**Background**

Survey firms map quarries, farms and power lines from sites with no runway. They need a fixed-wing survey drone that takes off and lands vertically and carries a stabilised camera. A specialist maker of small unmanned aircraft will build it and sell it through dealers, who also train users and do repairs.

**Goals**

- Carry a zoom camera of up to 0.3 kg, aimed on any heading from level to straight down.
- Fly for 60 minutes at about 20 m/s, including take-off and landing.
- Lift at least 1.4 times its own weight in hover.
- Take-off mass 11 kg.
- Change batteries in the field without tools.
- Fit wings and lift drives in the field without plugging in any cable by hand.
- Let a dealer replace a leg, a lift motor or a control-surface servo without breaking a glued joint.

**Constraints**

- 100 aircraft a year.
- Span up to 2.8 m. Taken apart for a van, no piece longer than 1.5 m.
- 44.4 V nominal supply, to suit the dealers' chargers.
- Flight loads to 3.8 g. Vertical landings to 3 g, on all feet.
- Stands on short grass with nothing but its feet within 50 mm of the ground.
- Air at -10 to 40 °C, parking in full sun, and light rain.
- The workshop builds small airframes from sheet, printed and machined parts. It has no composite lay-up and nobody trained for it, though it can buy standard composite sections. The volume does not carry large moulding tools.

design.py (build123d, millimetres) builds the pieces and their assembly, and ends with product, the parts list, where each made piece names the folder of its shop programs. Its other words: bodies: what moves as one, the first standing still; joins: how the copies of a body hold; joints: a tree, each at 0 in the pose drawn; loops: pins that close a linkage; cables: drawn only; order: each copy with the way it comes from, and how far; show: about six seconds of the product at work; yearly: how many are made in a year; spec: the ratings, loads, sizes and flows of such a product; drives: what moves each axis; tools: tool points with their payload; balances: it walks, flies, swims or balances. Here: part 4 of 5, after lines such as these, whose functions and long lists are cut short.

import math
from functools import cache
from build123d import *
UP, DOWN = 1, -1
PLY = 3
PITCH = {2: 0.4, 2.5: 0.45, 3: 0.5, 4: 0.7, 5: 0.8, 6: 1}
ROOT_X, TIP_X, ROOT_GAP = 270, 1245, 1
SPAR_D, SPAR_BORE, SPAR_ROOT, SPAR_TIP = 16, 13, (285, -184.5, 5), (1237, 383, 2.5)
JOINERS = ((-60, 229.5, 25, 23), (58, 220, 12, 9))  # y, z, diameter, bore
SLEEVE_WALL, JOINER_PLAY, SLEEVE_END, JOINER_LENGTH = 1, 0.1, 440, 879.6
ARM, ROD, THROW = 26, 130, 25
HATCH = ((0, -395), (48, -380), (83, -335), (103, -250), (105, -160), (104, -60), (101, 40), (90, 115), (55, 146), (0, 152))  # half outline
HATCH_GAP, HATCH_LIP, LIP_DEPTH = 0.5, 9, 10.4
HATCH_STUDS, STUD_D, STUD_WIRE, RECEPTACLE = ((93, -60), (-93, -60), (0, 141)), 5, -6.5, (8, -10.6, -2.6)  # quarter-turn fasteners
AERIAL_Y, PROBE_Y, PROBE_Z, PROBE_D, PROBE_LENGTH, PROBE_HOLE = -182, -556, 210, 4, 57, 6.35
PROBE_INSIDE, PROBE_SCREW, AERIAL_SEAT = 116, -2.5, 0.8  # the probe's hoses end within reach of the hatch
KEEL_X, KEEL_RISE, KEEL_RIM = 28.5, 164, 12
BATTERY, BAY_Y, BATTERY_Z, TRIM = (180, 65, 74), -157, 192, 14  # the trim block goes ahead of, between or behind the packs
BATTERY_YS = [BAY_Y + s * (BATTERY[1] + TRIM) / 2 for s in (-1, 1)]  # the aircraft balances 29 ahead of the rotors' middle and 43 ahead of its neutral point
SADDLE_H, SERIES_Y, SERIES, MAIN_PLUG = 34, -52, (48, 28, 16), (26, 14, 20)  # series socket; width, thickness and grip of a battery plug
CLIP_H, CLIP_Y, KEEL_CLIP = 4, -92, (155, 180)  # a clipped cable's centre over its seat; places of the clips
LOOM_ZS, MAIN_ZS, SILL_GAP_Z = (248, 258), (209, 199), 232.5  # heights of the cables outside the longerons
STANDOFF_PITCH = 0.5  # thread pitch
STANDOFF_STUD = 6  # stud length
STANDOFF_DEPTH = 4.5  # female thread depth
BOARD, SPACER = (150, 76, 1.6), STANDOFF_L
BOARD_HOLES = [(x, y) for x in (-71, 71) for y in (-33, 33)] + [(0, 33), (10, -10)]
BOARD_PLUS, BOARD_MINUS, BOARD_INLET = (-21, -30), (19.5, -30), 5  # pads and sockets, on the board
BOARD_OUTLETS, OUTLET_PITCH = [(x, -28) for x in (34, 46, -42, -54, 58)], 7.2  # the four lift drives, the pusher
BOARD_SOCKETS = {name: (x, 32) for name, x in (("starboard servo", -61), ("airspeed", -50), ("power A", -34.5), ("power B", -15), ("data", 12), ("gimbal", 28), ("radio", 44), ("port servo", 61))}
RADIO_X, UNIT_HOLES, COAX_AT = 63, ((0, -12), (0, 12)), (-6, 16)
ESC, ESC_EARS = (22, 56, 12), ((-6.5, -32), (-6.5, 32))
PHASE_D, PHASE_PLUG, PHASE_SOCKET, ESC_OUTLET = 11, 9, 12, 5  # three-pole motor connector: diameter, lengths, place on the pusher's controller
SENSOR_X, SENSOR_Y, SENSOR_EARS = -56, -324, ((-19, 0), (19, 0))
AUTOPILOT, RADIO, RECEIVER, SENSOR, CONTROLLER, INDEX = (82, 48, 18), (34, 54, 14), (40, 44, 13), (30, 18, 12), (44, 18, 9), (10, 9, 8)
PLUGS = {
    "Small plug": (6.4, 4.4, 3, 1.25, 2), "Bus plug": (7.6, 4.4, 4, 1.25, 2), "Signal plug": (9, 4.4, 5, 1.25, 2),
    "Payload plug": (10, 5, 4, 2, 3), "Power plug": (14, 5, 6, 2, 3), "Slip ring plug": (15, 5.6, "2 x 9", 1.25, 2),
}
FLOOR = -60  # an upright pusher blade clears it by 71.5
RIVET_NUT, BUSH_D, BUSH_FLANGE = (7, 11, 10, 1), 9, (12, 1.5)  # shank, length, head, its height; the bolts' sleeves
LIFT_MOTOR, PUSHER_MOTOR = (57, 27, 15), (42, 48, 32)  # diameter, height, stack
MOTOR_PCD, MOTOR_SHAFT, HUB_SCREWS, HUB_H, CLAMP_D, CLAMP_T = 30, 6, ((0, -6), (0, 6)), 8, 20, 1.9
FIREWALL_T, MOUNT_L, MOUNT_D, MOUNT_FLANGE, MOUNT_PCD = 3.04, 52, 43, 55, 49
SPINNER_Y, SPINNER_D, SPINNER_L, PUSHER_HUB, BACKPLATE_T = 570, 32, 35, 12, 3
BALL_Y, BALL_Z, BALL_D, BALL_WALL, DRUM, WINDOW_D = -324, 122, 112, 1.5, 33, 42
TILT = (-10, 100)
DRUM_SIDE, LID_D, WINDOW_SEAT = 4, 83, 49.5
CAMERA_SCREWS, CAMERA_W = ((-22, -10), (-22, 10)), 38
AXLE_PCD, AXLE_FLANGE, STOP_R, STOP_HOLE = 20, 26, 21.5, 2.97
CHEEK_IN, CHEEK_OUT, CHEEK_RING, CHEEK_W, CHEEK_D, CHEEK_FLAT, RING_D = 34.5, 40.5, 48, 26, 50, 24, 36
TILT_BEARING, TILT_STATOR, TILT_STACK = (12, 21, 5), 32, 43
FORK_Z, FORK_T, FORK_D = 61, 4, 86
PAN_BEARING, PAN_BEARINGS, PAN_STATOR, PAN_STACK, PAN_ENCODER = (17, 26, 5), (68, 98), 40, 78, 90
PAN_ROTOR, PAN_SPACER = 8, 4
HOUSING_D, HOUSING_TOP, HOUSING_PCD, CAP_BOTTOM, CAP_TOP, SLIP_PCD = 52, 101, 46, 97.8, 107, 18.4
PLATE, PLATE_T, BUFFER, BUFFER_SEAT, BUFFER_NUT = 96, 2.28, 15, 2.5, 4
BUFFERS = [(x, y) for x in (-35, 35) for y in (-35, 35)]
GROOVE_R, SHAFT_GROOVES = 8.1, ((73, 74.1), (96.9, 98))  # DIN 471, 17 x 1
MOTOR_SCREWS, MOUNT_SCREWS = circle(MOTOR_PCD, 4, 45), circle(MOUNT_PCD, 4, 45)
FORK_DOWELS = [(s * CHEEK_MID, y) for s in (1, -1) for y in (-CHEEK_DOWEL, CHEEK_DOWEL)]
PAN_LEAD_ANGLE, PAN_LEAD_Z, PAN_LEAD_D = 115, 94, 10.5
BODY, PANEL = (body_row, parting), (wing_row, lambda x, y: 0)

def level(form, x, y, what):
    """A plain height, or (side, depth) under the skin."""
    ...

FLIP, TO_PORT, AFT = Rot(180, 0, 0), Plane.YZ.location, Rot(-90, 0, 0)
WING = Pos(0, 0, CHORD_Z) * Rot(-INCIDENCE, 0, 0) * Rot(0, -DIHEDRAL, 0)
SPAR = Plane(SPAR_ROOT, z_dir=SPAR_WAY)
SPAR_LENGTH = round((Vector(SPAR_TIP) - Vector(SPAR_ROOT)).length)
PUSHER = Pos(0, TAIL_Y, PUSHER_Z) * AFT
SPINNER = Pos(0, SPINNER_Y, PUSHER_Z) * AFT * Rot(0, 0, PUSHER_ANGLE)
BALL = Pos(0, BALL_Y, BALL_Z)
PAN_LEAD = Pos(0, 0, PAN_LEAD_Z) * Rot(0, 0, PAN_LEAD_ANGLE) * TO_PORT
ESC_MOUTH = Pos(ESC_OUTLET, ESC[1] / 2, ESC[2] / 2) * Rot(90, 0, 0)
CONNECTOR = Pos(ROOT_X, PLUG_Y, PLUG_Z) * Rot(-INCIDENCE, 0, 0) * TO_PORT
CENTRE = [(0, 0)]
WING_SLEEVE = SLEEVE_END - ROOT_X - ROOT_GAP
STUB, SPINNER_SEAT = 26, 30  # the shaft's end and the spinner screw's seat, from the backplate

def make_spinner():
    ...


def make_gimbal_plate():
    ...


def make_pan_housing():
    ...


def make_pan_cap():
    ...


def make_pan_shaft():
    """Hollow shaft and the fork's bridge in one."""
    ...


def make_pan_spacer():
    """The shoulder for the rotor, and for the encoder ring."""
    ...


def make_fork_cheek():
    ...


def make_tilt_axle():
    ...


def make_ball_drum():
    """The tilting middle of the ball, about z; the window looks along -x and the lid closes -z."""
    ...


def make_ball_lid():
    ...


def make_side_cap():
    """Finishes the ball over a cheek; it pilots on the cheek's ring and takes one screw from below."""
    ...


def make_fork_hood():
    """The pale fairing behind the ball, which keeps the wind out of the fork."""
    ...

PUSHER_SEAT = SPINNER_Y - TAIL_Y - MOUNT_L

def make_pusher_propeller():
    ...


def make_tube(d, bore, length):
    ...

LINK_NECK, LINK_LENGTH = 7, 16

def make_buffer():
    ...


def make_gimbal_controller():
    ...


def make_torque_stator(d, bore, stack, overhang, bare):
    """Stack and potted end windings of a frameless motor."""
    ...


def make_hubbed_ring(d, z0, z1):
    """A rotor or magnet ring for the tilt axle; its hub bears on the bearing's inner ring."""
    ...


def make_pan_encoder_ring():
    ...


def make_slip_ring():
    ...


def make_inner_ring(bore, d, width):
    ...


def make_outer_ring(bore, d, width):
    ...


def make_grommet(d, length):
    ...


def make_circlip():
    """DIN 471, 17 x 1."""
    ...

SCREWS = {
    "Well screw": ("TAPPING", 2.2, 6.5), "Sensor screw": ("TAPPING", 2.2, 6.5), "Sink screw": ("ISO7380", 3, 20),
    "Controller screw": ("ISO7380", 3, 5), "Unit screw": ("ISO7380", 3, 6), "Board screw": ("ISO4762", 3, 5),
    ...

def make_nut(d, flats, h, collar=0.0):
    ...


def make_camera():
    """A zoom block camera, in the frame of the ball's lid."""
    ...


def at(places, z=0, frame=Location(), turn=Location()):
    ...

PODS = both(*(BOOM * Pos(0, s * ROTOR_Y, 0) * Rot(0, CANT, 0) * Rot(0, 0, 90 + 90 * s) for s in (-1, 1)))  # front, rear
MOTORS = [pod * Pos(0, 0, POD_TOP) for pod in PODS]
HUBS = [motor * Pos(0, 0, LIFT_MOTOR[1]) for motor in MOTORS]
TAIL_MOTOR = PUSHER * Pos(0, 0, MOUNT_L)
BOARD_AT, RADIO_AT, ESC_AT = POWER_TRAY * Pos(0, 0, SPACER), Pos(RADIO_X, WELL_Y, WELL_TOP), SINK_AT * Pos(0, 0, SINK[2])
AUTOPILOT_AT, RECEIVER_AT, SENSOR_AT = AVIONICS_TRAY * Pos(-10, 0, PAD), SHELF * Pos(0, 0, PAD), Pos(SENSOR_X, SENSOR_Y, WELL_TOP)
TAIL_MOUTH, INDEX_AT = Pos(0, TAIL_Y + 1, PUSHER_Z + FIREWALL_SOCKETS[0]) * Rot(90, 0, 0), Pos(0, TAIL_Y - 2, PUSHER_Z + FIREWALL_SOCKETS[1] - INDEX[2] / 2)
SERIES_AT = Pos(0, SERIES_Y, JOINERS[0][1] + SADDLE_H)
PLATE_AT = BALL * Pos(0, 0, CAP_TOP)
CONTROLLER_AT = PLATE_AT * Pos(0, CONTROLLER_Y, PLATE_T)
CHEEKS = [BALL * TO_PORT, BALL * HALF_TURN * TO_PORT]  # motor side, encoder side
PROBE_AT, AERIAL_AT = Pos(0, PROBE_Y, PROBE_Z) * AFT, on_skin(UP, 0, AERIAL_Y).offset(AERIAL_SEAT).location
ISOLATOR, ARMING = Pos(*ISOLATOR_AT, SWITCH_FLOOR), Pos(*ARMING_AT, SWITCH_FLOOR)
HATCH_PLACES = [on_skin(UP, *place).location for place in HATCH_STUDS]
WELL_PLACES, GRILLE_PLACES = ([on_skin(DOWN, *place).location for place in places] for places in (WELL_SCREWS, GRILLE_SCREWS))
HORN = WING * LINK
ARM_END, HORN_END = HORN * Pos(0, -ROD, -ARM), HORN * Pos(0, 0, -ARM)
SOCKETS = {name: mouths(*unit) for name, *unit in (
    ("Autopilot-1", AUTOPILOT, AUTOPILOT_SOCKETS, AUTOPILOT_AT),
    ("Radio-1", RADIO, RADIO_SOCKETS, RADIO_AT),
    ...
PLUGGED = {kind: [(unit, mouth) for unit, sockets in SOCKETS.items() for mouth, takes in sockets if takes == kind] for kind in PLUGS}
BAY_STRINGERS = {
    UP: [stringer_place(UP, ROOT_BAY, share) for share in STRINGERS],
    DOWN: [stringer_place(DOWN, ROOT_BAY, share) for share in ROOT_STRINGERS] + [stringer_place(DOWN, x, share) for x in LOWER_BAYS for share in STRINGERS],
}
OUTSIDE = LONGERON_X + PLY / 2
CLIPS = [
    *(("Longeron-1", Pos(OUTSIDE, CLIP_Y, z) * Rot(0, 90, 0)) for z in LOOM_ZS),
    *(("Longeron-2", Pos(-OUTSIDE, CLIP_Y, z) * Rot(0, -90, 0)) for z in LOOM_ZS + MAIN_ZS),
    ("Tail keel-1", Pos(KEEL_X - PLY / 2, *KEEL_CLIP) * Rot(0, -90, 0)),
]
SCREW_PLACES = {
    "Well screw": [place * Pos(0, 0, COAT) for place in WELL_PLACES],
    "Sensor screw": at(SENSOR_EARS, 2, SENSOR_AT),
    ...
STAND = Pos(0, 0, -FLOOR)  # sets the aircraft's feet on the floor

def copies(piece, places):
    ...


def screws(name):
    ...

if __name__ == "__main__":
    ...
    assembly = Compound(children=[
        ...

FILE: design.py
        STAND * SPINNER * Pos(0, 0, BACKPLATE_T + PUSHER_HUB) * FLIP * make_pusher_propeller(),  # Pusher propeller-1
        STAND * SPINNER * Pos(0, 0, BACKPLATE_T + PUSHER_HUB) * make_tube(12, 6.4, 1.6),  # Propeller washer-1
        STAND * SPINNER * Pos(0, 0, BACKPLATE_T + PUSHER_HUB + 1.6) * make_nut(6, 10, 5.2, 1.8),  # Propeller nut-1
        STAND * SPINNER * make_spinner(),  # Spinner-1
        *copies(make_buffer(), at(BUFFERS, -BUFFER, PLATE_AT)),  # Rubber buffer
        STAND * PLATE_AT * make_gimbal_plate(),  # Gimbal plate-1
        STAND * CONTROLLER_AT * make_gimbal_controller(),  # Gimbal controller-1
        STAND * BALL * make_pan_housing(),  # Pan housing-1
        STAND * BALL * PAN_LEAD * Pos(0, 0, HOUSING_D / 2) * make_grommet(PAN_LEAD_D, 5.8),  # Pan grommet-1
        STAND * BALL * make_pan_cap(),  # Pan cap-1
        STAND * BALL * make_pan_shaft(),  # Pan shaft-1
        *copies(make_outer_ring(*PAN_BEARING), [BALL * Pos(0, 0, z) for z in PAN_BEARINGS]),  # Pan bearing outer
        *copies(make_inner_ring(*PAN_BEARING), [BALL * Pos(0, 0, z) for z in PAN_BEARINGS]),  # Pan bearing inner
        *copies(make_circlip(), [BALL * Pos(0, 0, z) for z in (SHAFT_GROOVES[0][0], SHAFT_GROOVES[1][1] - 1)]),  # Pan circlip
        STAND * BALL * Pos(0, 0, PAN_BEARINGS[1] + PAN_BEARING[2]) * make_tube(25.6, 21.4, 1),  # Wave washer-1
        STAND * BALL * Pos(0, 0, PAN_STACK) * make_torque_stator(PAN_STATOR, 25.5, PAN_ROTOR, 3.6, 1.5),  # Pan stator-1
        STAND * BALL * Pos(0, 0, PAN_STACK) * make_tube(24.7, 17.02, PAN_ROTOR),  # Pan rotor-1
        *copies(make_pan_spacer(), [BALL * Pos(0, 0, z - PAN_SPACER) for z in (PAN_STACK, PAN_ENCODER)]),  # Pan spacer
        STAND * BALL * Pos(0, 0, PAN_ENCODER) * make_pan_encoder_ring(),  # Pan encoder ring-1
        STAND * BALL * Pos(0, 0, CAP_BOTTOM) * FLIP * make_tube(37, PAN_BEARING[1] + 1, 1.6),  # Pan encoder reader-1
        STAND * PLATE_AT * make_slip_ring(),  # Slip ring-1
        STAND * PLATE_AT * Pos(0, 0, -4.1) * FLIP * make_tube(5, 2.5, 34),  # Slip ring rotor-1
        STAND * BALL * make_fork_hood(),  # Fork hood-1
        *copies(make_fork_cheek(), CHEEKS),  # Fork cheek
        *copies(make_tube(2, 0, 8), at(FORK_DOWELS, FORK_Z - 4.5, BALL)),  # Fork dowel
        *copies(make_outer_ring(*TILT_BEARING), [side * Pos(0, 0, CHEEK_IN + 1) for side in CHEEKS]),  # Tilt bearing outer
        *copies(make_inner_ring(*TILT_BEARING), [side * Pos(0, 0, CHEEK_IN + 1) for side in CHEEKS]),  # Tilt bearing inner
        STAND * CHEEKS[0] * Pos(0, STOP_R, DRUM - 1.8) * make_tube(3, 0, 8),  # Stop pin-1
        STAND * CHEEKS[0] * Pos(0, 0, TILT_STACK) * make_torque_stator(TILT_STATOR, 20, 5, 2, 2),  # Tilt stator-1
        STAND * CHEEKS[0] * make_hubbed_ring(19.4, TILT_STACK, CHEEK_RING),  # Tilt rotor-1
        STAND * CHEEKS[1] * make_hubbed_ring(22, CHEEK_OUT + 0.5, TILT_STACK - 0.4),  # Tilt encoder ring-1
        STAND * CHEEKS[1] * Pos(0, 0, TILT_STACK) * make_tube(TILT_STATOR, 14, 1.6),  # Tilt encoder reader-1
        *copies(make_tilt_axle(), CHEEKS),  # Tilt axle
        *copies(make_side_cap(), CHEEKS),  # Side cap
        STAND * CHEEKS[0] * make_ball_drum(),  # Ball drum-1
        STAND * CHEEKS[1] * make_ball_lid(),  # Ball lid-1
        STAND * CHEEKS[1] * make_camera(),  # Camera-1
        STAND * BALL * Rot(90, 0, 0) * Pos(0, 0, WINDOW_SEAT) * make_tube(WINDOW_D, 0, 2),  # Window-1
        *screws("Well screw"),  # Well screw
        *screws("Sensor screw"),  # Sensor screw
        *screws("Sink screw"),  # Sink screw
        *screws("Controller screw"),  # Controller screw
        *screws("Unit screw"),  # Unit screw
        *screws("Board screw"),  # Board screw
        *screws("Grille screw"),  # Grille screw
        *screws("Front leg screw"),  # Front leg screw
        *screws("Rear leg screw"),  # Rear leg screw
        *screws("Shoe screw"),  # Shoe screw
        *screws("Lock screw"),  # Lock screw
        *screws("Winglet screw"),  # Winglet screw
        *screws("Horn screw"),  # Horn screw
        *screws("Servo screw"),  # Servo screw
        *screws("Cover screw"),  # Cover screw
        *screws("Arm screw"),  # Arm screw
        *screws("Link screw"),  # Link screw
        *screws("Pylon bolt"),  # Pylon bolt
        *screws("Motor screw"),  # Motor screw
        *screws("Pod screw"),  # Pod screw
        *screws("Rotor screw"),  # Rotor screw
        *screws("Mount screw"),  # Mount screw
        *screws("Cowl screw"),  # Cowl screw
        *screws("Spinner screw"),  # Spinner screw
        *screws("Buffer screw"),  # Buffer screw
        *screws("Hanger screw"),  # Hanger screw
        *screws("Cap screw"),  # Cap screw
        *screws("Slip ring screw"),  # Slip ring screw
        *screws("Fork screw"),  # Fork screw
        *screws("Axle screw"),  # Axle screw
        *screws("Camera screw"),  # Camera screw
        *screws("Lid screw"),  # Lid screw
        *screws("Hood screw"),  # Hood screw
        *screws("Side cap screw"),  # Side cap screw
    ])


# ---------------------------------------------------------------- product
WHITE, BLACK, WOOD, ALLOY = "white paint", "black plastic", "plywood", "aluminium 6061-T6"
X, Y, Z = [1, 0, 0], [0, 1, 0], [0, 0, 1]
BELOW, AHEAD = [0, 0, -1], [0, -1, 0]
SIDES = ("Port", "Starboard")
ROTORS = ("port front rotor", "port rear rotor", "starboard front rotor", "starboard rear rotor")
BLADES = ("Clockwise rotor-1", "Counter rotor-1", "Counter rotor-2", "Clockwise rotor-2")
MOUNTS = ("Front motor mount-1", "Rear motor mount-1", "Front motor mount-2", "Rear motor mount-2")


def some(name, count, lot=0):
    """The names of the lot-th set of count copies."""
    return [f"{name}-{lot * count + k + 1}" for k in range(count)]


def every(name):
    return some(name, len(SCREW_PLACES[name]))


def point(place, x=0, y=0, z=0):
    return list((place * Pos(x, y, z)).position)


def way(place, x=0, y=0, z=0):
    return list((place * Pos(x, y, z)).position - place.position)


def on_floor(place):
    """A place in the aircraft's axes, measured from the floor."""
    x, y, z = place
    return [x, y, z - FLOOR]


def sided(vector, side):
    return [vector[0] * (1 - 2 * side), vector[1], vector[2]]


def made(names, material, finish=None):
    return {name: {"folder": name.lower().replace(" ", "_"), "material": material, "finish": finish or material} for name in names}


def handed(*names):
    return [f"{side} {name}" for name in names for side in SIDES]


def bought(what, material, finish, grams, **more):
    return {"bought": what, "material": material, "finish": finish, "grams": grams, **more}


def thread(d, start, end, male=False, pitch=None):
    return {"male": male, "d": d, "pitch": pitch or PITCH[d], "from": list(start), "to": list(end)}


def tapped(d, places, z0, z1):
    return [thread(d, (x, y, z0), (x, y, z1)) for x, y in places]


def carbon(d, bore, length):
    return bought(f"carbon fibre tube {d} x {bore}, cut to {length}", "carbon fibre", BLACK, round(1.55e-3 * math.pi / 4 * (d * d - bore * bore) * length))


# A lift rotor takes 0.73 N m at 6,000 rpm in hover, and 1.3 N m (30 A) for 55 N at 8,000 rpm.
# The pusher takes 0.44 N m at 7,000 rpm in cruise, and 1.07 N m (25 A) for 50 N standing at 8,700 rpm.
LIFT = "brushless outrunner motor 5015, 210 KV, 50 V, 32 A, 1400 W"
PUSH = "brushless outrunner motor 3532, 220 KV, 50 V, 30 A, 1300 W, Hall index sensor, long M6 propeller adapter"
WING_SERVO = "digital wing servo 30 x 10 x 35, steel gears 300:1, 8 V, 1.2 N m, sealed, with aluminium arm"
PAN_MOTOR, TILT_MOTOR = "frameless torque motor 40 x 8, bore 17, 0.1 N m, 12 V", "frameless torque motor 32 x 5, bore 12, 0.04 N m, 12 V"
PAN_SENSOR, TILT_SENSOR = (f"magnetic encoder ring and reader, bore {bore}, absolute 14 bit" for bore in (17, 12))
SLIP, HINGE, BALL_LINK, WHIP = "capsule slip ring 12.4, 18 ways, 2 A", "pinned nylon hinge point 3", "ball link M2.5, ball bored 2", "whip aerial 900 MHz, M6 stud"

pieces = {
    **made(["Belly", "Back", "Hatch", *handed("upper skin", "lower skin")], "ABS", WHITE),
    **made(["Front bulkhead", "Mid bulkhead", "Rear bulkhead", "Longeron", "Body rib", "Battery tray", "Battery wall", "Power tray", "Avionics tray", "Receiver shelf"], WOOD),
    **made(["Root rib", "Rib A", "Rib B", "Rib C", "Rib D", "Hinge block", "Tail keel"], WOOD),
    **made(["Rear spar", "Stringer", "Bay stringer", "Hatch rail"], "ABS", "white plastic"),
    **made(["Hatch tongue", "Rear wing sleeve", *handed("front seam strip", "rear seam strip", "inner nose strip", "outer nose strip")], "PA12", "white plastic"),
    **made(["Spinner", "Ball drum", "Side cap", "Fork hood", *handed("winglet", "elevon", "servo cover", "pylon")], "PA12", WHITE),
    **made(["Hatch frame", "Switch well", "Lock block", "Tail doubler", "Ball lid", "Socket saddle", "Pan spacer", "Nose former", *handed("leg socket", "pylon rib", "spar foot", "tip rib", "servo frame")], "PA12", "white plastic"),
    **made(["Gimbal well", "Belly grille", "Tail vent", "Leg shoe", *handed("horn")], "PA12", "black paint"),
    **made(["Foot"], "PA12", BLACK),
    **made(["Front leg", "Rear leg"], "aluminium 7075-T6", "black anodised"),
    **made(["Rotor clamp", "Probe bush", "Gimbal plate", "Pan housing", "Pan cap", "Pan shaft", "Fork cheek", "Pusher mount", "Firewall", "Pod cover"], ALLOY, "black anodised"),
    **made(["Lock pin", "Bolt sleeve", "Backplate", "Tilt axle"], ALLOY, "anodised aluminium"),
    **made(["Boom"], "aluminium 7075-T6", WHITE),
    **made(["Heat sink"], "aluminium 6063-T6", "black anodised"),
    **made(["Battery bumper", "Battery pad", "Trim block", "Wing plug collar", "Boom socket collar"], "foam", "black foam"),
    **made(["Power board"], "FR4", "green"),
    "Cowl": {"folder": "cowl", "material": "PA12", "finish": WHITE, "inside": "black paint"},
    "Front motor mount": {"folder": "motor_mount", "material": ALLOY, "finish": "#e00812 anodised"},
    "Rear motor mount": {"folder": "motor_mount", "material": ALLOY, "finish": "black anodised"},
    **{name: {"bought": f"{kind} {'' if kind == 'TAPPING' else 'M'}{d}x{length}"} for name, (kind, d, length) in SCREWS.items()},
    "Lock insert": {"bought": "INSERT M4x4"},
    "Winglet insert": {"bought": "INSERT M4x6"},
    "Probe screw": {"bought": "ISO4026 M2x3"},
    "Fork dowel": {"bought": "ISO2338 2x8"},
    "Board nut": {"bought": "ISO4032 M3"},
    "Link nut": {"bought": "ISO4032 M2"},
    "Rod lock nut": {"bought": "ISO4032 M2.5"},
    "Aerial nut": {"bought": "ISO4035 M6"},
    "Propeller nut": {"bought": "ISO7040 M6"},
    "Propeller washer": {"bought": "ISO7089 M6"},
    "Mount pin": {"bought": "ISO2338 3x32"},
    "Stop pin": {"bought": "ISO2338 3x8"},
    "Push rod": {"bought": f"ROD M2.5x{ROD - 2 * LINK_NECK}"},
    **{f"Pan bearing {ring}": {"bought": "BEARING 6803"} for ring in ("inner", "outer")},
    **{f"Tilt bearing {ring}": {"bought": "BEARING 6801"} for ring in ("inner", "outer")},
    "Pan circlip": bought("shaft circlip DIN 471 17 x 1", "spring steel", "blackened steel", 0.8, flexible=True),
    "Wave washer": bought("wave spring washer 25.6 x 21.4 x 0.3, 2.5 high free, 40 N at 1", "spring steel", "steel", 0.4, flexible=True),
    "Board spacer": bought("male-female hexagon standoff M3 x 6 + 6, 5.5 across flats, brass", "brass", "brass", 1.41, threads=[thread(3, (0, 0, -1.5 * STANDOFF_PITCH), (0, 0, -STANDOFF_STUD), True), *tapped(3, CENTRE, SPACER, SPACER - STANDOFF_DEPTH)]),
    "Hatch seal": bought("self-adhesive soft EPDM foam tape 3 x 3", "foam", "black foam", 2),
    "Hatch stud": bought("quarter-turn fastener stud 5 x 9.5, wing head", "stainless steel", "stainless steel", 4),
    "Stud receptacle": bought("knurled bond-in receptacle 8 x 8 with spring wire, for a quarter-turn stud 5", "brass", "brass", 2),
    "Stud retainer": bought("rubber retaining washer 8.5 x 5 x 1", "rubber", "black rubber", 0.1),
    "Rivet nut": bought("blind rivet nut M5, flat head, knurled, closed end", "steel", "zinc steel", 2.2, threads=tapped(5, CENTRE, RIVET_NUT[3], 1 - RIVET_NUT[1])),
    "Aerial gasket": bought("EPDM rubber washer 11 x 6 x 1", "rubber", "black rubber", 0.1),
    "Cable clip": bought("self-adhesive nylon cable clip, for 3 to 6 mm", "PA6", "white plastic", 0.3),
    "Pan grommet": bought("slit rubber sleeve grommet 10.5 x 6", "rubber", "black rubber", 0.2),
    "Gel pad": bought("self-adhesive gel damper pad 14 x 14 x 5", "rubber", "blue rubber", 1),
    "Rubber buffer": bought("silicone gel buffer mount 15 x 15 M4, two tapped holes, 4 N/mm", "steel and rubber", "black rubber", 7,
                            threads=tapped(4, CENTRE, 0, BUFFER_NUT) + tapped(4, CENTRE, BUFFER, BUFFER - BUFFER_NUT)),
    "Main spar": carbon(SPAR_D, SPAR_BORE, SPAR_LENGTH),
    **{f"{name} joiner": carbon(d, bore, JOINER_LENGTH) for name, (_, _, d, bore) in zip(("Main", "Rear"), JOINERS)},
    **{f"{name} body sleeve": carbon(d + 2 * SLEEVE_WALL, d + JOINER_PLAY, 2 * ROOT_X) for name, (_, _, d, _) in zip(("Main", "Rear"), JOINERS)},
    "Main wing sleeve": carbon(JOINERS[0][2] + 2 * SLEEVE_WALL, JOINERS[0][2] + JOINER_PLAY, WING_SLEEVE),
    "Lift motor base": bought(LIFT, "aluminium", "black anodised", 34, threads=tapped(4, MOTOR_SCREWS, 0, 5.5)),
    "Lift motor stator": bought(LIFT, "copper on silicon steel", "copper", 106),
    "Lift motor bearing": bought(LIFT, "bearing steel", "steel", 3),
    "Lift motor bell": bought(LIFT, "aluminium and steel", "black anodised", 81, threads=tapped(3, HUB_SCREWS, LIFT_MOTOR[1], LIFT_MOTOR[1] - 5)),
    "Pusher motor base": bought(PUSH, "aluminium", "black anodised", 28, threads=tapped(4, MOTOR_SCREWS, 0, 5.5)),
    "Pusher motor stator": bought(PUSH, "copper on silicon steel", "copper", 127),
    "Pusher motor bearing": bought(PUSH, "bearing steel", "steel", 3),
    "Pusher motor bell": bought(PUSH, "aluminium and steel", "black anodised", 97, threads=[thread(6, (0, 0, PUSHER_SEAT + STUB), (0, 0, PUSHER_SEAT + 12), True), *tapped(3, CENTRE, PUSHER_SEAT + STUB, PUSHER_SEAT + STUB - 8)]),
    "Clockwise rotor": bought("carbon propeller 15.5 x 10 inch, clockwise", "carbon fibre", BLACK, 32),
    "Counter rotor": bought("carbon propeller 15.5 x 10 inch, anticlockwise", "carbon fibre", BLACK, 32),
    "Pusher propeller": bought("pusher propeller 15 x 8 inch", "carbon-filled nylon", BLACK, 30),
    "Servo": bought(WING_SERVO, "aluminium", "black anodised", 26),
    "Servo arm": bought(WING_SERVO, "aluminium and steel", "aluminium", 4, threads=[thread(2, (-2.5, 0, -ARM), (-5, 0, -ARM))]),
    "Ball link": bought(BALL_LINK, "PA6", BLACK, 0.6, threads=[thread(2.5, (0, LINK_LENGTH, 0), (0, LINK_NECK - 1, 0))]),
    "Link ball": bought(BALL_LINK, "brass", "nickel", 0.4),
    "Hinge fork": bought(HINGE, "PA6", "white plastic", 0.2),
    "Hinge tongue": bought(HINGE, "PA6", "white plastic", 0.2),
    "Battery": bought("lithium polymer battery pack 6S, 22.2 V, 16 Ah, with 200 A protection board, thermistor and pull tab", "lithium cells", "dark blue plastic", 1900),
    "Battery strap": bought("hook-and-loop battery strap 20 x 550", "fabric", "red fabric", 9),
    "Battery plug": bought("keyed battery plug, two 8 mm contacts, 180 A", "PA6", "yellow plastic", 16),
    "Series socket": bought("twin battery socket, series wired, 8 mm contacts, 180 A", "PA6", "yellow plastic", 34),
    "Isolator socket": bought("panel socket, two 8 mm contacts, 180 A", "PA6", "yellow plastic", 18),
    "Isolator key": bought("anti-spark loop plug, two 8 mm contacts, 180 A", "PA6", "red plastic", 24),
    "Arming switch": bought("panel push button 12 mm, momentary, flush, 2 A", "stainless steel 304", "stainless steel", 5.8, threads=[thread(12, (0, 0, 0), (0, 0, -12), True, 0.75)]),
    "Switch nut": bought("panel nut M12 x 0.75", "brass", "nickel", 1, threads=[thread(12, (0, 0, 0), (0, 0, 2), pitch=0.75)]),
    "Motor controller": bought("brushless speed controller 12S, 50 V, 40 A, CAN, with brake and index input for blade parking", "aluminium", "blue anodised", 34),
    "Lift controller": bought("potted brushless speed controller 12S, 50 V, 40 A, CAN, with brake", "aluminium", BLACK, 22),
    "Wing socket": bought("blind-mate socket, 4 x 40 A and 6 x 3 A", "PA6", BLACK, 14),
    "Wing plug": bought("blind-mate plug, 4 x 40 A and 6 x 3 A", "PA6", BLACK, 14),
    "Boom socket": bought("blind-mate socket, 4 x 40 A and 2 signal ways", "PA6", BLACK, 9),
    "Boom plug": bought("blind-mate plug, 4 x 40 A and 2 signal ways", "PA6", BLACK, 7),
    "Supply plug": bought("keyed plug with shrouded contacts, 2 x 40 A and 2 signal ways", "PA6", BLACK, 2.5),
    "Phase plug": bought("keyed three-pole plug, 3.5 mm contacts, 40 A", "PA6", "yellow plastic", 2.5),
    "Phase socket": bought("keyed three-pole socket, 3.5 mm contacts, 40 A", "PA6", "yellow plastic", 2.5),
    **{kind: bought(f"latching keyed plug, crimped, {ways} ways at {pitch} mm, {amps} A a way", "PA6", "white plastic", round(w * h / 100, 1)) for kind, (w, h, ways, pitch, amps) in PLUGS.items()},
    "Index socket": bought("latching keyed panel socket, 3 ways at 1.25 mm", "PA6", "white plastic", 0.8),
    "Aerial plug": bought("SMB snap-on coaxial plug", "brass", "brass", 2),
    "Autopilot": bought("autopilot with gyroscopes, accelerometers, barometer, log card and two 5 V inputs, 3 W", "PC", "dark grey plastic", 60),
    "Radio": bought("data and video link radio, 12 V, 6 W", "aluminium", "aluminium", 40, threads=tapped(3, UNIT_HOLES, 0, 4.5)),
    "Satellite receiver": bought("GNSS receiver with patch aerial and compass, CAN, 5 V", "PC", BLACK, 30, threads=tapped(3, UNIT_HOLES, 0, 4.5)),
    "Airspeed sensor": bought("airspeed sensor, CAN, 5 V", "PC", BLACK, 10),
    "Pitot tube": bought(f"pitot-static tube {PROBE_D} x {PROBE_LENGTH + PROBE_INSIDE}", "stainless steel", "dark grey steel", 5),
    "Aerial": bought(WHIP, "PC", "white plastic", 7, threads=[thread(6, (0, 0, 0), (0, 0, -9), True)]),
    "Aerial tip": bought(WHIP, "PC", BLACK, 1),
    "Gimbal controller": bought("two-axis brushless gimbal controller with camera feed-through, 12 V, 2 A", "PC", "green plastic", 12, threads=tapped(3, [(y, x) for x, y in UNIT_HOLES], 0, 4.5)),
    "Pan stator": bought(PAN_MOTOR, "copper on silicon steel", "copper", 60),
    "Pan rotor": bought(PAN_MOTOR, "steel ring with neodymium magnets", "nickel", 22.4),
    "Tilt stator": bought(TILT_MOTOR, "copper on silicon steel", "copper", 24),
    "Tilt rotor": bought(TILT_MOTOR, "steel ring with neodymium magnets", "nickel", 8),
    "Pan encoder ring": bought(PAN_SENSOR, "steel", "steel", 9),
    "Pan encoder reader": bought(PAN_SENSOR, "FR4", "green", 2),
    "Tilt encoder ring": bought(TILT_SENSOR, "steel", "steel", 3),
    "Tilt encoder reader": bought(TILT_SENSOR, "FR4", "green", 2),
    "Slip ring": bought(SLIP, "PC", BLACK, 8),
    "Slip ring rotor": bought(SLIP, "PC", BLACK, 2),
    "Camera": bought("zoom block camera 10x with gyroscope, 12 V, 3 W", "aluminium", BLACK, 140, threads=tapped(3, CAMERA_SCREWS, CAMERA_W / 2, CAMERA_W / 2 - 5)),
    "Window": bought("coated optical glass window 42 x 2", "glass", "black glass", 7),
}


def joined(how, host, *guests):
    return [[guest, host, how] for guest in guests]


def put(names, direction=None, travel=30, **more):
    step = {"put": [names] if isinstance(names, str) else list(names), **more}
    return {**step, "from": list(direction), "travel": travel} if direction else step


def group(name, steps_aside, direction, travel):
    return [{"group": name, "steps": steps_aside}, put(f"@{name}", direction, travel)]


def clips_on(piece):
    return [f"Cable clip-{k}" for k, (host, _) in enumerate(CLIPS, 1) if host == piece]


def plugs_in(*units):
    """Each latching plug in these units, with its unit and its mouth."""
    return [(f"{kind}-{k}", unit, mouth) for kind in PLUGS for k, (unit, mouth) in enumerate(PLUGGED[kind], 1) if unit in units]


def plug_steps(*units):
    return [put(name, way(mouth, x=1), 8) for name, _, mouth in plugs_in(*units)]


def hinge(name, on, place, axis, span=None):
    return {"name": name, "type": "hinge", "on": on, "moves": name, "at": on_floor(place), "axis": axis, **({"range": list(span)} if span else {})}


BULKHEADS = ("Front bulkhead-1", "Mid bulkhead-1", "Rear bulkhead-1")
KEELS = some("Tail keel", 2)
SEAM_STRIPS = [f"{name}-1" for name in handed("front seam strip", "rear seam strip")]
STUDS = range(1, len(HATCH_STUDS) + 1)
TRAYS = ("Battery tray-1", "Battery wall-1", "Power tray-1", "Avionics tray-1")
BODY_SLEEVES = ("Main body sleeve-1", "Rear body sleeve-1")
bodies = {
    "airframe": ["Belly-1"],
    "pusher": ["Pusher motor bell-1", "Backplate-1", "Pusher propeller-1", "Propeller washer-1", "Propeller nut-1", "Spinner-1", "Spinner screw-1"],
    "pan": ["Pan shaft-1", *some("Pan bearing inner", 2), *some("Pan circlip", 2), *some("Fork dowel", 4), "Pan rotor-1", *some("Pan spacer", 2), "Pan encoder ring-1", "Slip ring rotor-1", *some("Fork cheek", 2), *every("Fork screw"),
            *some("Tilt bearing outer", 2), "Stop pin-1", "Tilt stator-1", "Tilt encoder reader-1", *some("Side cap", 2), *every("Side cap screw"), "Fork hood-1", *every("Hood screw")],
    "tilt": ["Ball drum-1", "Ball lid-1", "Camera-1", "Window-1", *some("Tilt axle", 2), *some("Tilt bearing inner", 2), "Tilt rotor-1", "Tilt encoder ring-1",
             *every("Axle screw"), *every("Camera screw"), *every("Lid screw")],
}
# The tilt range is the controller's; the stop pin meets its groove's ends 2 degrees beyond it.
joints = [hinge("pusher", "airframe", point(TAIL_MOTOR), Y), hinge("pan", "airframe", point(BALL), Z), hinge("tilt", "pan", point(BALL), X, TILT)]
drives = [
    {"joint": "pusher", "by": ["Pusher motor stator-1", "Pusher motor bell-1"], "rated": 0.7, "peak": 1.25, "speed": 8700 * 6},
    {"joint": "pan", "by": ["Pan stator-1", "Pan rotor-1"], "rated": 0.1, "peak": 0.28, "speed": 120},
    {"joint": "tilt", "by": ["Tilt stator-1", "Tilt rotor-1"], "rated": 0.04, "peak": 0.1, "speed": 120},
]
loops = []
joins = [
    *joined("glue", "Belly-1", "Back-1", "Gimbal well-1", "Belly grille-1", "Tail vent-1", "Tail doubler-1", "Firewall-1", "Nose former-1", *KEELS, *BULKHEADS, *some("Longeron", 2), *some("Body rib", 2)),
    *joined("glue", "Back-1", "Hatch frame-1", "Switch well-1", "Firewall-1", "Nose former-1", *KEELS, *BULKHEADS, *some("Body rib", 2)),
    *(join for keel in KEELS for join in joined("glue", keel, *BULKHEADS[1:], "Avionics tray-1", "Tail doubler-1", "Firewall-1")),
    *joined("glue", "Hatch frame-1", "Hatch seal-1"),
    *(join for shell in ("Belly-1", "Back-1") for join in joined("glue", shell, *SEAM_STRIPS)),
    *joined("glue", "Hatch frame-1", *some("Stud receptacle", len(STUDS))),
    *([f"Stud retainer-{k}", f"Hatch stud-{k}", "press"] for k in STUDS),
    *([f"Hatch stud-{k}", f"Stud receptacle-{k}", "snap"] for k in STUDS),  # the wire rides over the cam into its detent
    *joined("glue", "Hatch-1", "Hatch tongue-1", *some("Hatch rail", 2)),
    *joined("glue", "Front bulkhead-1", "Battery pad-1", "Battery tray-1"),
    *joined("glue", "Battery wall-1", "Battery pad-2", "Battery tray-1"),
    *joined("glue", "Firewall-1", "Phase socket-1", "Index socket-1"),
    *joined("glue", "Nose former-1", "Probe bush-1"),
    *joined("glue", "Rear bulkhead-1", "Receiver shelf-1"),
    *joined("glue", "Avionics tray-1", *some("Gel pad", 4)),
    *joined("glue", "Autopilot-1", *some("Gel pad", 4)),
    *(join for host in ("Receiver shelf-1", "Satellite receiver-1") for join in joined("glue", host, *some("Gel pad", 2, 2))),
    *joined("glue", "Socket saddle-1", "Main body sleeve-1", "Series socket-1"),
    *joined("press", "Series socket-1", *some("Battery plug", 2)),
    *joined("press", "Isolator socket-1", "Isolator key-1"),
    *joined("glue", "Switch well-1", "Isolator socket-1"),
    *joined("glue", "Pan housing-1", "Pan bearing outer-1", "Pan stator-1", "Pan grommet-1"),
    *joined("glue", "Pan cap-1", "Pan encoder reader-1"),
    *joined("glue", "Pan shaft-1", "Pan rotor-1", *some("Pan spacer", 2), "Pan encoder ring-1", "Slip ring rotor-1"),
    *joined("glue", "Fork cheek-1", "Tilt bearing outer-1", "Tilt stator-1"),
    *joined("press", "Fork cheek-1", "Stop pin-1", *some("Fork dowel", 2)),
    *joined("press", "Fork cheek-2", *some("Fork dowel", 2, 1)),
    *joined("glue", "Fork cheek-2", "Tilt bearing outer-2", "Tilt encoder reader-1"),
    *joined("glue", "Tilt axle-1", "Tilt rotor-1"),
    *joined("glue", "Tilt axle-2", "Tilt encoder ring-1"),
    *joined("glue", "Ball drum-1", "Window-1"),
    *([f"Foot-{k}", blade, "glue"] for k, blade in enumerate((*some("Front leg", 2), "Rear leg-1"), 1)),
    *([name, unit, "press"] for name, unit, _ in plugs_in(*SOCKETS)),
    *joined("press", "Motor controller-1", "Phase plug-5"),
    *joined("press", "Phase socket-1", "Phase plug-6"),
    *joined("press", "Radio-1", "Aerial plug-1"),
    *([f"Cable clip-{k}", host, "glue"] for k, (host, _) in enumerate(CLIPS, 1)),
]

for k, name in enumerate(ROTORS):
    bell = f"Lift motor bell-{k + 1}"
    bodies[name] = [bell, BLADES[k], f"Rotor clamp-{k + 1}", *some("Rotor screw", 2, k)]
    joints.append(hinge(name, "airframe", point(MOTORS[k]), way(MOTORS[k], z=1)))
    drives.append({"joint": name, "by": [f"Lift motor stator-{k + 1}", bell], "rated": 0.87, "peak": 1.4, "speed": 8000 * 6})
    joins += joined("glue", MOUNTS[k], f"Boom-{k // 2 + 1}", f"Mount pin-{k + 1}") + joined("glue", f"Pod cover-{k + 1}", f"Lift controller-{k + 1}")
    joins += joined("press", f"Lift controller-{k + 1}", f"Phase plug-{k + 1}", f"Supply plug-{k + 1}")

root_steps, wing_steps, boom_steps = [], [], []
for k, Side in enumerate(SIDES):
    side, n = Side.lower(), k + 1
    out, up, down = sided(X, k), sided(way(WING, z=1), k), sided(way(WING, z=-1), k)
    inboard, along_hinge, aft = sided(X, 1 - k), sided(way(HORN, x=1), k), sided(way(HORN, y=1), k)
    tip, axis = sided(way(WING, x=1), k), [c * (1 - 2 * k) for c in along_hinge]
    ribs = [f"Rib {letter}-{n}" for letter in "ABCD"]
    root, pylon_rib, tip_rib, foot = f"Root rib-{n}", f"{Side} pylon rib-1", f"{Side} tip rib-1", f"{Side} spar foot-1"
    sleeves = [f"Main wing sleeve-{n}", f"Rear wing sleeve-{n}"]
    links, balls = some("Ball link", 2, k), some("Link ball", 2, k)
    servo, rod, elevon = f"{side} servo", f"{side} rod", f"{side} elevon"
    short = some("Bay stringer", len(BAY_STRINGERS[UP] + BAY_STRINGERS[DOWN]), k)
    stringers, lower_stringers = some("Stringer", 3, k) + short[: len(BAY_STRINGERS[UP])], short[len(BAY_STRINGERS[UP]) :]
    blocks, strips = some("Hinge block", 3, k), [f"{Side} {part} nose strip-1" for part in ("inner", "outer")]

    bodies[servo] = [f"Servo arm-{n}", balls[0], f"Arm screw-{n}"]
    bodies[rod] = [f"Push rod-{n}", *links, *some("Rod lock nut", 2, k)]
    bodies[elevon] = [f"{Side} elevon-1", f"{Side} horn-1", *some("Horn screw", 2, k), *some("Hinge tongue", 3, k), balls[1], f"Link screw-{n}", f"Link nut-{n}"]
    joints += [
        hinge(servo, "airframe", sided(point(HORN, y=-ROD), k), axis, (-THROW, THROW)),
        hinge(rod, servo, sided(point(ARM_END), k), axis),
        hinge(elevon, "airframe", sided(point(HORN), k), axis),
    ]
    loops.append({"between": [rod, elevon], "at": on_floor(sided(point(HORN_END), k)), "axis": axis})
    drives.append({"joint": servo, "by": [f"Servo-{n}", f"Servo arm-{n}"], "rated": 0.8, "peak": 1.2, "speed": 400})
    joins += [
        *joined("glue", f"Longeron-{n}", *TRAYS, *BULKHEADS[:2], *BODY_SLEEVES, f"Battery bumper-{n}"),
        *joined("glue", f"Body rib-{n}", *BULKHEADS[:2], *BODY_SLEEVES, *some("Lock block", 2, k), f"Wing socket-{n}"),
        *joined("glue", f"{Side} leg socket-1", f"Body rib-{n}", "Front bulkhead-1", "Belly-1", "Back-1"),
        *joined("glue", f"{Side} lower skin-1", f"{Side} upper skin-1", f"{Side} servo frame-1", root, pylon_rib, tip_rib, *ribs, *strips, *lower_stringers, f"Rear spar-{n}"),
        *joined("glue", f"{Side} upper skin-1", root, pylon_rib, tip_rib, *ribs, *strips, *stringers, f"Rear spar-{n}"),
        *joined("glue", f"Main spar-{n}", foot, pylon_rib),
        *joined("glue", root, foot, *sleeves, *some("Lock pin", 2, k)),
        *joined("glue", f"Wing plug collar-{n}", root, f"Wing plug-{n}"),
        *joined("glue", pylon_rib, *sleeves, *some("Bolt sleeve", 2, k)),
        *joined("glue", f"Boom socket collar-{n}", pylon_rib, f"Boom socket-{n}"),
        *joined("glue", f"{Side} pylon-1", f"Boom plug-{n}", f"Boom-{n}"),
        *joined("press", tip_rib, *some("Winglet insert", 2, k)),
        *joined("glue", f"Rear spar-{n}", *some("Hinge fork", 3, k), *blocks),
        *([fork, block, "glue"] for fork, block in zip(some("Hinge fork", 3, k), blocks)),
        *joined("glue", f"{Side} elevon-1", *some("Hinge tongue", 3, k)),
        *joined("crimp", f"Boom-{n}", *some("Rivet nut", 2, k)),
    ]

    root_steps += group(f"{side} body rib", [put(f"Body rib-{n}"), put([*some("Lock block", 2, k), f"Wing socket-{n}", f"{Side} leg socket-1"], inboard), put(some("Lock insert", 2, k), BELOW)], Z, 80)
    wing_steps += group(f"{side} wing", [
        put(f"{Side} lower skin-1"),
        *(put(strip, up, 60) for strip in strips),
        put([f"{Side} servo frame-1", pylon_rib, tip_rib, *ribs, *lower_stringers], up, 60),
        put(some("Bolt sleeve", 2, k), Z, 60),
        put(f"Main spar-{n}", sided(way(WING * SPAR.location, z=-1), k), SPAR_LENGTH + 20),
        put(foot, sided(way(WING * SPAR.location, z=-1), k), 50),
        *group(f"{side} root rib", [put(root), put([*some("Lock pin", 2, k), f"Wing plug collar-{n}"], tip, 50), put(f"Wing plug-{n}", out, 50)], sided(way(WING, x=-1), k), 60),
        put(sleeves, inboard, 200),
        *group(f"{side} boom socket", [put(f"Boom socket-{n}"), put(f"Boom socket collar-{n}", BELOW)], BELOW, 30),
        put(stringers, up),
        *group(f"{side} flap", [
            put(f"Rear spar-{n}"),
            put(blocks, sided(way(HORN, y=-1), k)),
            *(put(pair, aft) for pair in zip(some("Hinge fork", 3, k), some("Hinge tongue", 3, k))),
            put(f"{Side} elevon-1", aft),
        ], up, 50),
        put(f"{Side} upper skin-1", up, 60),
        put(f"{Side} horn-1", down),
        put(some("Horn screw", 2, k), down),
        *group(f"{side} servo unit", [
            put([f"Servo-{n}", f"Servo arm-{n}"]),
            *plug_steps(f"Servo-{n}"),
            *group(f"{side} linkage", [
                put(f"Push rod-{n}"),
                *(put(names, end) for nut, link, ball, end in zip(some("Rod lock nut", 2, k), links, balls, (sided(way(HORN, y=-1), k), aft)) for names in (nut, [link, ball])),
            ], along_hinge, 20),
            put(f"Arm screw-{n}", along_hinge),
            put(f"{Side} servo cover-1", down, 60),
            put(some("Servo screw", 2, k), up),
        ], down, 50),
        put(some("Cover screw", 4, k), down),
        put(f"Link screw-{n}", along_hinge),
        put(f"Link nut-{n}", sided(way(HORN, x=-1), k)),
        put(some("Winglet insert", 2, k), tip),
        put(f"{Side} winglet-1", tip),
        put(some("Winglet screw", 2, k), tip),
    ], out, 220)

    boom = [put(f"Boom-{n}"), put(some("Rivet nut", 2, k), Z), put(f"{Side} pylon-1", Z), put(f"Boom plug-{n}", Z)]
    for pod in (2 * k, 2 * k + 1):
        above, below = way(PODS[pod], z=1), way(PODS[pod], z=-1)
        boom += [
            put(MOUNTS[pod], way(PODS[pod], y=-1), 60),
            put(f"Mount pin-{pod + 1}", above, 50),
            put([*(f"Lift motor {part}-{pod + 1}" for part in ("base", "stator", "bell")), *some("Lift motor bearing", 2, pod)], above),
            put(some("Motor screw", 4, pod), below, 40),
            *group(f"pod cooler {pod + 1}", [
                put(f"Pod cover-{pod + 1}"),
                put(f"Lift controller-{pod + 1}", above),
                put(f"Phase plug-{pod + 1}", way(PODS[pod], y=-1)),
                put(f"Supply plug-{pod + 1}", way(PODS[pod], y=1)),
            ], below, 30),
            put(some("Pod screw", 2, pod), below, 40),
        ]
    boom_steps += group(f"{side} boom", boom, BELOW, 60)

PORT, STARBOARD = sided(X, 0), sided(X, 1)
gimbal_steps = [
    put("Pan housing-1"),
    put("Pan grommet-1", way(PAN_LEAD, z=1)),
    put(["Pan bearing outer-1", "Pan bearing inner-1"], Z, 50),
    put("Pan shaft-1", BELOW, 50),
    *(put(name, Z, 50) for name in ("Pan circlip-1", "Pan spacer-1", "Pan stator-1", "Pan rotor-1", "Pan spacer-2", "Pan encoder ring-1", "Pan circlip-2")),
    put(["Pan bearing outer-2", "Pan bearing inner-2"], Z),
    *group("pan cap", [put("Pan cap-1"), put("Wave washer-1", BELOW), put("Pan encoder reader-1", BELOW)], Z, 30),
    put(every("Cap screw"), Z),
    put(["Slip ring-1", "Slip ring rotor-1"], Z, 50),
    put(every("Slip ring screw"), Z),
    *group("ball", [
        put("Ball drum-1"),
        put("Window-1", AHEAD),
        put("Tilt axle-1", PORT),
        put(some("Axle screw", 3), STARBOARD, 80),
        *group("camera", [put("Ball lid-1"), put("Tilt axle-2", STARBOARD), put(some("Axle screw", 3, 1), PORT), put("Camera-1", PORT), put(every("Camera screw"), STARBOARD)], STARBOARD, 70),
        *group("motor cheek", [put("Fork cheek-1"), put("Stop pin-1", STARBOARD), put(["Tilt bearing outer-1", "Tilt bearing inner-1"], PORT), put("Tilt stator-1", PORT)], PORT, 30),
        put("Tilt rotor-1", PORT),
        *group("encoder cheek", [put("Fork cheek-2"), put(["Tilt bearing outer-2", "Tilt bearing inner-2"], STARBOARD)], STARBOARD, 30),
        put("Tilt encoder ring-1", STARBOARD),
        put("Tilt encoder reader-1", STARBOARD),
        put(some("Fork dowel", 4), Z),
    ], BELOW, 30),
    put(every("Fork screw"), Z, 60),
    put(every("Lid screw"), STARBOARD),
    put("Fork hood-1", Y, 50),
    put(every("Hood screw"), Z, 60),
    put("Side cap-1", PORT),
    put("Side cap-2", STARBOARD),
    put(every("Side cap screw"), BELOW),
]

order = [
    put("Belly-1"),
    put(["Gimbal well-1", "Belly grille-1", "Tail vent-1", "Tail doubler-1", *SEAM_STRIPS], Z, 130),
    *group("firewall", [put("Firewall-1"), put(["Phase socket-1", "Index socket-1"], AHEAD)], Z, 130),
    *group("nose", [put("Nose former-1"), put("Probe bush-1", AHEAD)], Z, 60),
    put(KEELS, Z, 130),
    put(clips_on("Tail keel-1"), Z, 130),
    *(put(name, way(place, z=1)) for name, place in zip(every("Well screw") + every("Grille screw"), WELL_PLACES + GRILLE_PLACES)),
    *group("cooler", [put("Heat sink-1"), put("Motor controller-1", Z), put(every("Controller screw"), Z), put("Phase plug-5", Y), *plug_steps("Motor controller-1")], Z, 110),
    put(every("Sink screw"), BELOW),
    put([*some("Rubber buffer", 4), "Radio-1"], Z, 50),
    put([*some("Buffer screw", 4), *some("Unit screw", 2)], BELOW, 90),
    *group("gimbal plate", [put("Gimbal plate-1"), put("Gimbal controller-1", Z), put(some("Unit screw", 2, 1), BELOW)], Z, 40),
    put(some("Buffer screw", 4, 1), Z),
    *group("frame", [
        put("Longeron-2"),
        put([*TRAYS[1:], "Battery bumper-2"], PORT),
        put(TRAYS[0], PORT),
        *group("port longeron", [put("Longeron-1"), put("Battery bumper-1", STARBOARD)], PORT, 30),
        put(BULKHEADS[:2], BELOW, 130),
        put(some("Battery pad", 2), Z, 70),
        put(clips_on("Longeron-1"), PORT),
        put(clips_on("Longeron-2"), STARBOARD),
        put([*some("Board spacer", len(BOARD_HOLES)), *some("Gel pad", 4)], Z, 90),
        put(some("Board nut", len(BOARD_HOLES)), BELOW, 90),
        put(["Power board-1", "Autopilot-1"], Z, 90),
        put(every("Board screw"), Z, 90),
    ], Z, 130),
    *group("rear frame", [put("Rear bulkhead-1"), put("Receiver shelf-1", AHEAD), put(some("Gel pad", 2, 2), Z, 50), put("Satellite receiver-1", Z, 50)], Z, 130),
    *root_steps,
    put(BODY_SLEEVES, PORT, 2 * ROOT_X + 20),
    put("Socket saddle-1", Z, 50),
    put("Series socket-1", Z, 50),
    *(put(name, path=[way(mouth, x=4.5), [0, 0, 90]]) for name, _, mouth in plugs_in("Autopilot-1", "Radio-1", "Satellite receiver-1", "Gimbal controller-1")),
    *group("back", [
        put("Back-1"),
        put(["Hatch frame-1", "Switch well-1"], BELOW, 120),
        *(put(name, way(place, z=1)) for name, place in zip(some("Stud receptacle", len(STUDS)), HATCH_PLACES)),
        put(["Hatch seal-1", "Isolator socket-1", "Arming switch-1"], Z, 70),
        put("Switch nut-1", BELOW),
    ], Z, 130),
    put("Pitot tube-1", AHEAD, PROBE_INSIDE + 20),
    put("Probe screw-1", BELOW),
    put("Airspeed sensor-1", path=[[0, 0, 30], [20, 0, 0], [0, 0, 80]]),
    put(every("Sensor screw"), Z, 90),
    *plug_steps("Airspeed sensor-1"),
    *(step for k, side in enumerate(SIDES, 1) for step in group(f"{side.lower()} leg", [put(f"Front leg-{k}"), put(f"Foot-{k}", BELOW)], BELOW, 50)),
    put(some("Front leg screw", 2), PORT, 40),
    put(some("Front leg screw", 2, 1), STARBOARD, 40),
    *group("rear leg", [put("Leg shoe-1"), *group("rear blade", [put("Rear leg-1"), put("Foot-3", BELOW)], BELOW, 50), put(every("Rear leg screw"), PORT)], BELOW, 50),
    put(every("Shoe screw"), BELOW),
    put("Phase plug-6", Y),
    *plug_steps("Index socket-1"),
    *group("pusher drive", [
        put("Pusher mount-1"),
        put(["Pusher motor base-1", "Pusher motor stator-1", "Pusher motor bell-1", *some("Pusher motor bearing", 2)], Y),
        put(some("Motor screw", 4, 4), AHEAD, 60),
    ], Y, 30),
    put(every("Mount screw"), Y),
    put("Cowl-1", Y, 160),
    put(every("Cowl screw"), Z),
    *group("gimbal", gimbal_steps, BELOW, 110),
    put(every("Hanger screw"), Z, 90),
    put(some("Battery", 2), Z, 130),  # the packs go in first: their weight steadies the body while one wing is on
    put("Trim block-1", Z, 130),
    put(some("Battery strap", 2), in_place="tied"),
    put(["Main joiner-1", "Rear joiner-1"], PORT, SLEEVE_END + ROOT_X + 20),
    *wing_steps,
    put(every("Lock screw"), BELOW),
    *boom_steps,
    put(every("Pylon bolt"), Z, 70),
    put("Battery plug-1", path=[[13, 0, 0], [0, 0, 70]]),
    put("Battery plug-2", path=[[-13, 0, 0], [0, 0, 70]]),
    put("Aerial plug-1", Z, 80),
    *(put(f"Stud retainer-{k}", way(place, z=1)) for k, place in zip(STUDS, HATCH_PLACES)),
    {"group": "hatch", "steps": [
        put("Hatch-1"),
        put(["Hatch tongue-1", *some("Hatch rail", 2)], BELOW),
        put("Aerial gasket-1", way(AERIAL_AT, z=1)),
        put(["Aerial-1", "Aerial tip-1"], way(AERIAL_AT, z=1)),
        put("Aerial nut-1", way(AERIAL_AT, z=-1)),
    ]},
    put("@hatch", turn={"at": on_floor(level(BODY, 0, HATCH[0][1], (UP, LIP_DEPTH))), "axis": X, "angle": 1.5}, path=[[0, 6, 1.7], [0, 0, 70]]),
    *(put(f"Hatch stud-{k}", way(place, z=1), turn={"at": on_floor(point(place)), "axis": way(place, z=1), "angle": -90}) for k, place in zip(STUDS, HATCH_PLACES)),

    *(put(names, way(hub, z=1)) for k, hub in enumerate(HUBS) for names in (BLADES[k], f"Rotor clamp-{k + 1}", some("Rotor screw", 2, k))),
    *(put(f"{name}-1", Y, 50) for name in ("Backplate", "Pusher propeller", "Propeller washer", "Propeller nut", "Spinner", "Spinner screw")),
    put("Isolator key-1", Z, 40),
]


def lead(d, *corners, on="airframe", finish="black rubber"):
    """A cable along straight runs with round bends; a corner may begin with the body that carries it."""
    homes = [c[0] if isinstance(c[0], str) else on for c in corners]
    points = [Vector(*c[-3:]) for c in corners]
    runs = [b - a for a, b in zip(points, points[1:])]
    through = [(homes[0], points[0], runs[0])]
    for k, (a, b) in enumerate(zip(runs, runs[1:]), 1):
        room = min(a.length * (0.95 if k == 1 else 0.49), b.length * (0.95 if k == len(runs) - 1 else 0.49))
        back = min(4 * d * math.tan(math.radians(a.get_angle(b)) / 2) + 1, room)
        through += [(homes[k], points[k] - a.normalized() * back, a), (homes[k], points[k] + b.normalized() * back, b)]
    through.append((homes[-1], points[-1], runs[-1]))
    return {"d": d, "finish": finish, "through": [[home, on_floor(p), list(run.normalized())] for home, p, run in through]}


def in_ball(*corners):
    return [(*c[:-3], *point(BALL, *c[-3:])) for c in corners]


# Supply: two packs, series socket, isolator key (cuts every drive), power board; 44.4 V, 49 A in hover, 145 A for seconds at
# full thrust. Every contact on the way is rated 180 A, the leads are 10 mm2, and the packs' protection boards guard them.
# Each branch on the board has its own fuse, so that a fault in one leaves the others alive:
#   5 x 44.4 V, 40 A: a speed controller in each pod (30 A; it parts at the wing root and the pylon), and the pusher's (25 A)
#   2 x 5 V, 2 A: the autopilot, by two leads; through it the arming switch and satellite receiver; the airspeed sensor
#   2 x 8 V, 2 A: one for each elevon servo, with its own return, straight to the wing's socket
#   2 x 12 V, 2 A: one for the radio, one for gimbal controller and camera
# The autopilot has a lead to each wing (CAN for two speed controllers, servo signal) and one to the pusher's controller, which
# also reads that motor's index sensor. Its data lead brings current, voltage and a second CAN bus (radio, gimbal, airspeed).
# The gimbal controller drives the pan motor and reads its encoder directly, and reaches tilt motor, tilt encoder
# and camera through the slip ring. The arming switch inhibits all five speed controllers through the autopilot.
# Fixed leads pass the packs outside the longerons or under the tray, so that both packs lift straight out.
RED, DARK, GREY = "red rubber", "black rubber", "grey rubber"
RUN_X, SERIES_Z, PACK_TOP = OUTSIDE + CLIP_H, JOINERS[0][1] + SADDLE_H + SERIES[2] / 2, BATTERY_Z + BATTERY[2]
POLES = ((-1, DARK), (1, RED))


def from_board(place, rise, pole=0):
    """A lead's foot on the power board, and the corner over it."""
    return [point(BOARD_AT, place[0], place[1] + pole * OUTLET_PITCH / 2, BOARD[2] + z) for z in (0, rise)]


def from_plug(unit, socket, run):
    """A lead's end in a latching plug, and the corner in front of it."""
    return [point(SOCKETS[unit][socket][0], x) for x in (0, run)]


def clipped(x, z):
    return [(x, CLIP_Y + y, z) for y in (18, -18)]


def on_side(side, *corners):
    return [sided(corner, side) for corner in corners]


def at_root(across, *runs):
    """Places in line with a contact of the port wing's connector."""
    return [point(CONNECTOR, across, 0, run) for run in runs]


cables = [
    *(lead(6, (s * 40, SERIES_Y + 5 * pole, SERIES_Z), (s * (68 + 4 * pole), SERIES_Y + 5 * pole, SERIES_Z), (s * (68 + 4 * pole), y + 10, SERIES_Z), (s * (68 + 4 * pole), y - 10, PACK_TOP - 1), finish=finish)
      for s, y in zip((1, -1), BATTERY_YS) for pole, finish in POLES),
    lead(6, *from_board(BOARD_MINUS, 10), *(point(SERIES_AT, BOARD_MINUS[0], 9, z) for z in (-10, 0))),
    lead(6, *(point(SERIES_AT, -8, y, 8) for y in (SERIES[1] / 2, 64)), (-78, 12, 233), (-106, -4, 220), (-108, -46, MAIN_ZS[1]), *clipped(-RUN_X, MAIN_ZS[1]), (-112, -164, 222), point(ISOLATOR, 6, -6, -12), finish=RED),
    lead(6, *from_board(BOARD_PLUS, 28), (-45, 3, 238), (-80, 1, 228), (-104, -18, 220), (-104, -46, MAIN_ZS[0]), *clipped(-RUN_X, MAIN_ZS[0]), (-116, -146, 230), point(ISOLATOR, 6, 6, -12), finish=RED),
    *(lead(4, *from_board(BOARD_SOCKETS[name], 36), (BOARD_SOCKETS[name][0], 54, 252), *from_plug("Autopilot-1", k, 11)[::-1], finish=GREY) for k, name in enumerate(("power A", "power B", "data"))),
    lead(3, *from_plug("Autopilot-1", 7, 16), *from_plug("Satellite receiver-1", 0, 16)[::-1], finish=GREY),
    lead(3, *from_plug("Autopilot-1", 6, 16), (-90, 92, 226), (-110, 88, 227), (-110, 66, 237), (-110, 20, 243), (-RUN_X, -40, LOOM_ZS[0]), *clipped(-RUN_X, LOOM_ZS[0]),
         (-106, -176, 240), (-112, -200, 213), *(point(ARMING, z=z) for z in (-34, -22)), finish=GREY),
    lead(3, *from_board(BOARD_SOCKETS["airspeed"], 29), (-88, 20, 235), (-114, 14, 235), (-116, -12, 246), (-RUN_X, -50, 255), *clipped(-RUN_X, LOOM_ZS[1]), (-113, -220, 245), (-113, -262, 236), *from_plug("Airspeed sensor-1", 0, 26)[::-1], finish=GREY),
    lead(3, *from_board(BOARD_SOCKETS["radio"], 29), (88, 17, 235), (112, 12, 235), (RUN_X, -40, LOOM_ZS[0]), *clipped(RUN_X, LOOM_ZS[0]), (113, -220, 238), (113, -262, 230), *from_plug("Radio-1", 0, 20)[::-1], finish=GREY),
    lead(3, *from_board(BOARD_SOCKETS["gimbal"], 29), (86, 9, 235), (106, 5, 235), (RUN_X, -30, 254), *clipped(RUN_X, LOOM_ZS[1]), (113, -220, 245), (113, -258, 245), *from_plug("Gimbal controller-1", 0, 18)[::-1], finish=GREY),
    lead(3, *from_plug("Gimbal controller-1", 4, 34), *from_plug("Radio-1", 1, 7)[::-1], finish=GREY),  # video
    lead(2, *(point(RADIO_AT, *COAX_AT, RADIO[2] + z) for z in (10, 32)), (-40, -320, 272), (-40, -270, 280), (0, AERIAL_Y, 284), point(AERIAL_AT, z=-9)),  # slack to lay the hatch aside
    *(lead(3, *(point(PROBE_AT, 1.5 * s, z=PROBE_INSIDE + z) for z in (0, 12 + 2 * s)), (SENSOR_X + 4 * s, -400 + 4 * s, 222), point(SENSOR_AT, 4 * s, -SENSOR[1] / 2, 6), finish="clear silicone") for s in (1, -1)),  # pitot and static hoses
    # Pusher: supply, signal, phases and index, and the motor's own two leads behind the firewall
    *(lead(3.5, *from_board(BOARD_OUTLETS[4], 32, pole), *((87, -31 + 4 * pole, z) for z in (248, 176 - 2 * pole)), (42 + 4 * pole, -100, 160), *(point(ESC_AT, x, -14 - 4 * pole, 6) for x in (42 + 4 * pole, ESC[0] / 2)), finish=finish) for pole, finish in POLES),
    lead(3, *from_plug("Autopilot-1", 5, 18), (49, 118, 195), (49, 20, 195), (30, -90, 166), *from_plug("Motor controller-1", 1, 19)[::-1], finish=GREY),
    lead(6, *(point(ESC_AT * ESC_MOUTH, z=-z) for z in (PHASE_PLUG, 40)), (ESC_OUTLET, 70, KEEL_CLIP[1]), *((KEEL_X - PLY / 2 - CLIP_H, KEEL_CLIP[0] + y, KEEL_CLIP[1]) for y in (-25, 25)), *(point(TAIL_MOUTH, z=z) for z in (200, PHASE_SOCKET))),
    lead(2, *from_plug("Motor controller-1", 0, 11), (22, -100, 156), (0, 20, 160), (-6, 230, 192), *(point(INDEX_AT, 0, -y, INDEX[2] / 2) for y in (40, INDEX[1] / 2)), finish=GREY),
    lead(4, *(point(TAIL_MOUTH, z=-z) for z in (PHASE_PLUG, 15)), *(point(PUSHER, *p) for p in ((12, -1, 28), (2, 13, 42), (2, 13, MOUNT_L)))),
    lead(2, *from_plug("Index socket-1", 0, 12), *(point(PUSHER, *p) for p in ((-13, -6, 24), (-2, 13, 38), (-2, 13, MOUNT_L))), finish=GREY),
    # Gimbal: slip ring, pan motor, pan encoder; under the slip ring tilt motor, tilt encoder, camera
    lead(2, *from_plug("Gimbal controller-1", 3, 8), *in_ball((0, 13, 121), (0, 0, 121), (0, 0, CAP_TOP + 2)), finish=GREY),
    lead(2, *from_plug("Gimbal controller-1", 1, 14), *in_ball((-8, 61, 97), (-15, 36, PAN_LEAD_Z), (-7, 19, PAN_LEAD_Z - 1), (-2, 18, 89.5)), finish=GREY),
    lead(2, *from_plug("Gimbal controller-1", 2, 14), *in_ball((-18, 61, 98), (-18, 35, PAN_LEAD_Z + 1.5), (-9, 16, PAN_LEAD_Z + 2.5)), finish=GREY),
    lead(1.5, *in_ball((1, 0, 69), (1, 0, 59), (37, 0, 59), (37, 0, 34), (49.5, 0, 21), (50, 0, 12)), on="pan"),
    lead(1.5, *in_ball((-1, 1, 69), (-1, 1, 59), (-37, 1, 59), (-37, 1, 34), (-49.5, 1, 21), (-49.5, 1, 14), (-44.6, 1, 10)), on="pan"),
    lead(1.5, *in_ball((-1, -1, 69), (-1, -1, 59), (-37, -1, 59), (-37, -1, 34), (-49.5, -1, 21), (-53, 0, 0), ("tilt", -15, 0, 0)), on="pan"),
]
